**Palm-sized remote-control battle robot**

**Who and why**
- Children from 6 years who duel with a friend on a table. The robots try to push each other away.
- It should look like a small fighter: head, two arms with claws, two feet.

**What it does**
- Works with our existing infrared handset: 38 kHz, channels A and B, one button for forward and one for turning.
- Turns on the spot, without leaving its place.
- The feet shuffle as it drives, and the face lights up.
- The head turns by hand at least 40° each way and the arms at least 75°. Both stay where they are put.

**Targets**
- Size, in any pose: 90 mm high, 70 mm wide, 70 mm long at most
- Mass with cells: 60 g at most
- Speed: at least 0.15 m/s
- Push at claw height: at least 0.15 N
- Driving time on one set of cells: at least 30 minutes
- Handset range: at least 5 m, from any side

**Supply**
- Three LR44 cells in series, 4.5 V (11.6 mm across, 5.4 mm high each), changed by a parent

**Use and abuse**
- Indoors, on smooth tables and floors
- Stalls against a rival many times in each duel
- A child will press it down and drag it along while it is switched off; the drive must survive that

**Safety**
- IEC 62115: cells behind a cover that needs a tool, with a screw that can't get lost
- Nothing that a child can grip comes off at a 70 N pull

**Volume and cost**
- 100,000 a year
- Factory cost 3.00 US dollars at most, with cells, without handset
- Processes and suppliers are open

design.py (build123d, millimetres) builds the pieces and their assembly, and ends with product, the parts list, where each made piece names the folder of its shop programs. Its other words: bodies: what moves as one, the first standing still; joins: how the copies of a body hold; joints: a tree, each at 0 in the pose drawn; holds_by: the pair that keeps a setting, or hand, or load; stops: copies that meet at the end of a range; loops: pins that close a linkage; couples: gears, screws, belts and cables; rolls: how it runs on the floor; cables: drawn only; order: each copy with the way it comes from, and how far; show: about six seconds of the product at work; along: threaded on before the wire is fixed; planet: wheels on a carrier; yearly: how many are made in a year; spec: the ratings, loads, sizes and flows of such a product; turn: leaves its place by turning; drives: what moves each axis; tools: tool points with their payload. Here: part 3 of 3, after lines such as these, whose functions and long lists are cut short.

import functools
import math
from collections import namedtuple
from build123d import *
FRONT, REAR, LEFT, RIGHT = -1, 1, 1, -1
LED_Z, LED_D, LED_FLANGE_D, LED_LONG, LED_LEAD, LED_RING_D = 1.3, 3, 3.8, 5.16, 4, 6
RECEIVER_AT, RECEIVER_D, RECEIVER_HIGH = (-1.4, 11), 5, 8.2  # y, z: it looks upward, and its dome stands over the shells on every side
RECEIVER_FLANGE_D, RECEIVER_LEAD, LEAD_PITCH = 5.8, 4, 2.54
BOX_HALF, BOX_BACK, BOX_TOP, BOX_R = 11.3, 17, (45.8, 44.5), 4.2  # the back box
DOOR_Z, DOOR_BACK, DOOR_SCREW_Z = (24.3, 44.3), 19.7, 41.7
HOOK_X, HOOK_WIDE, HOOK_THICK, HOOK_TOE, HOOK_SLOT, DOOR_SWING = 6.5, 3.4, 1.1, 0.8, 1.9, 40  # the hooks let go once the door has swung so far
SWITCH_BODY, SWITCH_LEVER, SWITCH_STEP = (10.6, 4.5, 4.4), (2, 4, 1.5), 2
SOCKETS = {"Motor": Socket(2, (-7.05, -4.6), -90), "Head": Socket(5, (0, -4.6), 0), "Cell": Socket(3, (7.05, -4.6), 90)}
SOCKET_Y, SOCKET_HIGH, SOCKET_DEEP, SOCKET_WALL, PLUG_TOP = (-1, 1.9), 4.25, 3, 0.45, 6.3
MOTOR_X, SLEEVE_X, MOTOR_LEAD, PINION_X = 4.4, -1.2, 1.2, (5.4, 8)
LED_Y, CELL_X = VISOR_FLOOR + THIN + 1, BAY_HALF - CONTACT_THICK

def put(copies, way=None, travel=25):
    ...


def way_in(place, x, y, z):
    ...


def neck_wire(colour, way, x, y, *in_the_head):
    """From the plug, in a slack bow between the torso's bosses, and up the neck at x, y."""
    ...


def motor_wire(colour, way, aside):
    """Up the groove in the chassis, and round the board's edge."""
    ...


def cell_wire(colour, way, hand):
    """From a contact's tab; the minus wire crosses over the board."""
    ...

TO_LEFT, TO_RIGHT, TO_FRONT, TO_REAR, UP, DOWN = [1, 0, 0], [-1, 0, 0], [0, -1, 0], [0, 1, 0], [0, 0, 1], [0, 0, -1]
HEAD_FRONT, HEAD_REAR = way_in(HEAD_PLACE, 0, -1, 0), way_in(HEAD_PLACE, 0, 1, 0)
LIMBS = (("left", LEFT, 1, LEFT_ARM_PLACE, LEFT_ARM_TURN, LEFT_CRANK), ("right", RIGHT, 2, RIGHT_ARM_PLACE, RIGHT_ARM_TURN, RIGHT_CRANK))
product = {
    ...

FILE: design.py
    # Rails: 4.5 V from three LR44, 0.09 A with the motor stalled, through the switch and a diode to the motor's 4.2 V rail, with 47 uF. A 5.6 V Zener diode clamps that rail when a hand pushes the robot.
    # A diode of its own feeds the 4.3 V rail of chip, LED and receiver, which 100 uF carry through a start; a stall on tired cells (1.3 V, 9 ohm each) leaves it 2.2 V. 100 ohm and 4.7 uF filter 0.5 mA for the receiver.
    # Motor: DRV8837 bridge (1.8 A), blue and white wires. The chip ramps it up over 0.15 s.
    # Receiver: the ATtiny13A's PB1, green (signal), black and orange wires. Blue LED: PB0 through 150 ohm, 7 mA, grey and yellow wires.
    # The switch cuts everything at off, and at B tells PB2 the channel through 10 kohm. The motor stops when commands cease. All wires are 32 AWG, and each lead ends in its plug.
    # Protection: the diodes block reversed cells, the bridge cuts out when shorted or hot, and the cells' own resistance keeps any short under 1 A, so there is no fuse.
    "cables": [
        cell_wire("red", 1, LEFT), cell_wire("black", 3, RIGHT),
        motor_wire("blue", 1, MOTOR_LEAD), motor_wire("white", 2, -MOTOR_LEAD),
        *[neck_wire(colour, 3 + k, k * 0.9, 0.7, ((k * LEAD_PITCH / 2, RECEIVER_AT[0], RECEIVER_AT[1] - RECEIVER_LEAD), UP))
          for colour, k in zip(("green", "black", "orange"), (-1, 0, 1))],
        *[neck_wire(colour, 3 + 2 * k, k * 1.4, -0.7, ((k * LEAD_PITCH / 2, -0.7, LED_Z - 2.8), UP), ((k * LEAD_PITCH / 2, LED_Y + LED_LEAD, LED_Z), TO_FRONT))
          for colour, k in zip(("grey", "yellow"), (-1, 1))],
    ],
    "order": [
        {"group": "swing", "steps": [put("Swing arm-1"), *[put(copy, TO_LEFT) for copy in ("Swing gear-1", "Drag spring-1", "Swing pin-1")]]},
        {"group": "motor", "steps": [put("Motor can-1, Motor shaft-1"), put("Motor pinion-1", TO_LEFT)]},
        {"group": "front wheel", "steps": [put("Front pin-1"), put("Front wheel-1", TO_LEFT)]},
        *[{"group": f"{side} axle", "steps": [put(f"Clutch hub-{n}"), *[put(f"{name}-{n}", [hand, 0, 0]) for name in ("Clutch ring", "Wheel gear", "Half axle")]]} for side, hand, n, *_ in LIMBS],
        *[{"group": f"{side} wheel", "steps": [put(f"Drive wheel-{n}"), put(f"Tyre-{n}", [hand, 0, 0])]} for side, hand, n, *_ in LIMBS],
        # The left half lies open side up, and each part stands in its own hole or on its pin. Nothing is loose in the right half, which is lowered onto it
        {"group": "left half", "steps": [
            put("Chassis left-1"), *[put(copy, TO_RIGHT, 30) for copy in ("Gear pin-1", "First gear-1", "Idler pin-2", "Second gear-1", "@left axle", "@swing", "@front wheel")]]},
        {"group": "right half", "steps": [put("Chassis right-1"), *[put(copy, TO_LEFT, 30) for copy in ("Idler-1", "Idler pin-1", "@right axle", "@motor")], put("@right wheel", TO_RIGHT)]},
        {"group": "chassis", "steps": [put("@left half"), put("@right half", TO_RIGHT, 30), put("Chassis screw-1, Chassis screw-2", TO_LEFT), put("@left wheel", TO_LEFT)]},
        {"group": "crown", "steps": [put("Crown lens-1"), put("Receiver-1", DOWN)]},
        # Each O-ring is stretched over its flange. Motor, LED and receiver come with their leads; the cells' lead is soldered to the tabs while the rear shell is still empty
        {"group": "head", "steps": [put("Head front-1"), put("Visor-1", HEAD_FRONT),
                                    *[put(copy, HEAD_REAR) for copy in ("LED-1", "@crown", "Head rear-1", "Shell screw-1, Shell screw-2")], put("Neck ring-1", DOWN)]},
        *[{"group": f"{side} guard", "steps": [put(f"Shoulder guard-{n}"), put(f"Shoulder ring-{n}", way_in(place, -hand, 0, 0))]} for side, hand, n, place, *_ in LIMBS],
        *[{"group": f"{side} arm", "steps": [put(f"{side.title()} arm-1"), put(f"{side.title()} claw-1", way_in(place, 0, -1, 0))]} for side, _, _, place, *_ in LIMBS],
        {"group": "board", "steps": [put("Board-1"), put("Motor socket-1, Head socket-1, Cell socket-1", UP), put("Switch body-1, Switch lever-1", DOWN)]},
        {"group": "minus contact", "steps": [put("Cell contact-2"), put("Cell spring-1", TO_LEFT)]},
        {"group": "chest", "steps": [put("Torso front-1"), put("Badge-1", TO_FRONT)]},
        put("Torso rear-1"), *[put(copy, TO_REAR) for copy in ("Door insert-1", "Cell contact-1", "@minus contact")],
        *[put(group, TO_FRONT, 40) for group in ("@board", "@chassis", "@head")],
        *[{"put": [f"{name} plug-1"], "path": [[0, 0, SOCKET_DEEP + 1], [0, -25, 0]]} for name in SOCKETS],
        *[put(group, TO_FRONT, 40) for group in ("@left guard", "@right guard", "@chest")],
        put("Shell screw-3, Shell screw-4", TO_REAR),
        *[step for side, hand, n, *_ in LIMBS for step in (put(f"{side.title()} foot-1", [hand, 0, 0], 40), put(f"Hip screw-{n}", [hand, 0, 0]))],
        *[{"put": [f"@{side} arm"], "path": [way_in(place, 0, 0, -10), [hand * 25, 0, 0]]} for side, hand, _, place, *_ in LIMBS],
        *[put(f"Cell-{n}", TO_REAR) for n in (3, 1, 2)],
        put("Cell door-1", TO_REAR) | {"turn": {"at": [0, BOX_BACK, DOOR_Z[0]], "axis": TO_RIGHT, "angle": DOOR_SWING}}, put("Door screw-1", TO_REAR),
    ],
    "show": [
        {"move": {"switch": SWITCH_STEP}, "seconds": 0.4},
        {"light": True, "seconds": 0.4},
        {"move": {"left shoulder": -60, "right shoulder": -70, "neck": 35}, "seconds": 1},
        {"move": {"left wheel": 720}, "seconds": 2.4, "steady": True},
        {"move": {"left shoulder": 30, "right shoulder": -90, "neck": -40}, "seconds": 0.9},
        {"move": {"left shoulder": 0, "right shoulder": 0, "neck": 0}, "seconds": 0.9},
    ],
    "spec": {"grams": 50, "volts": 4.5},
}
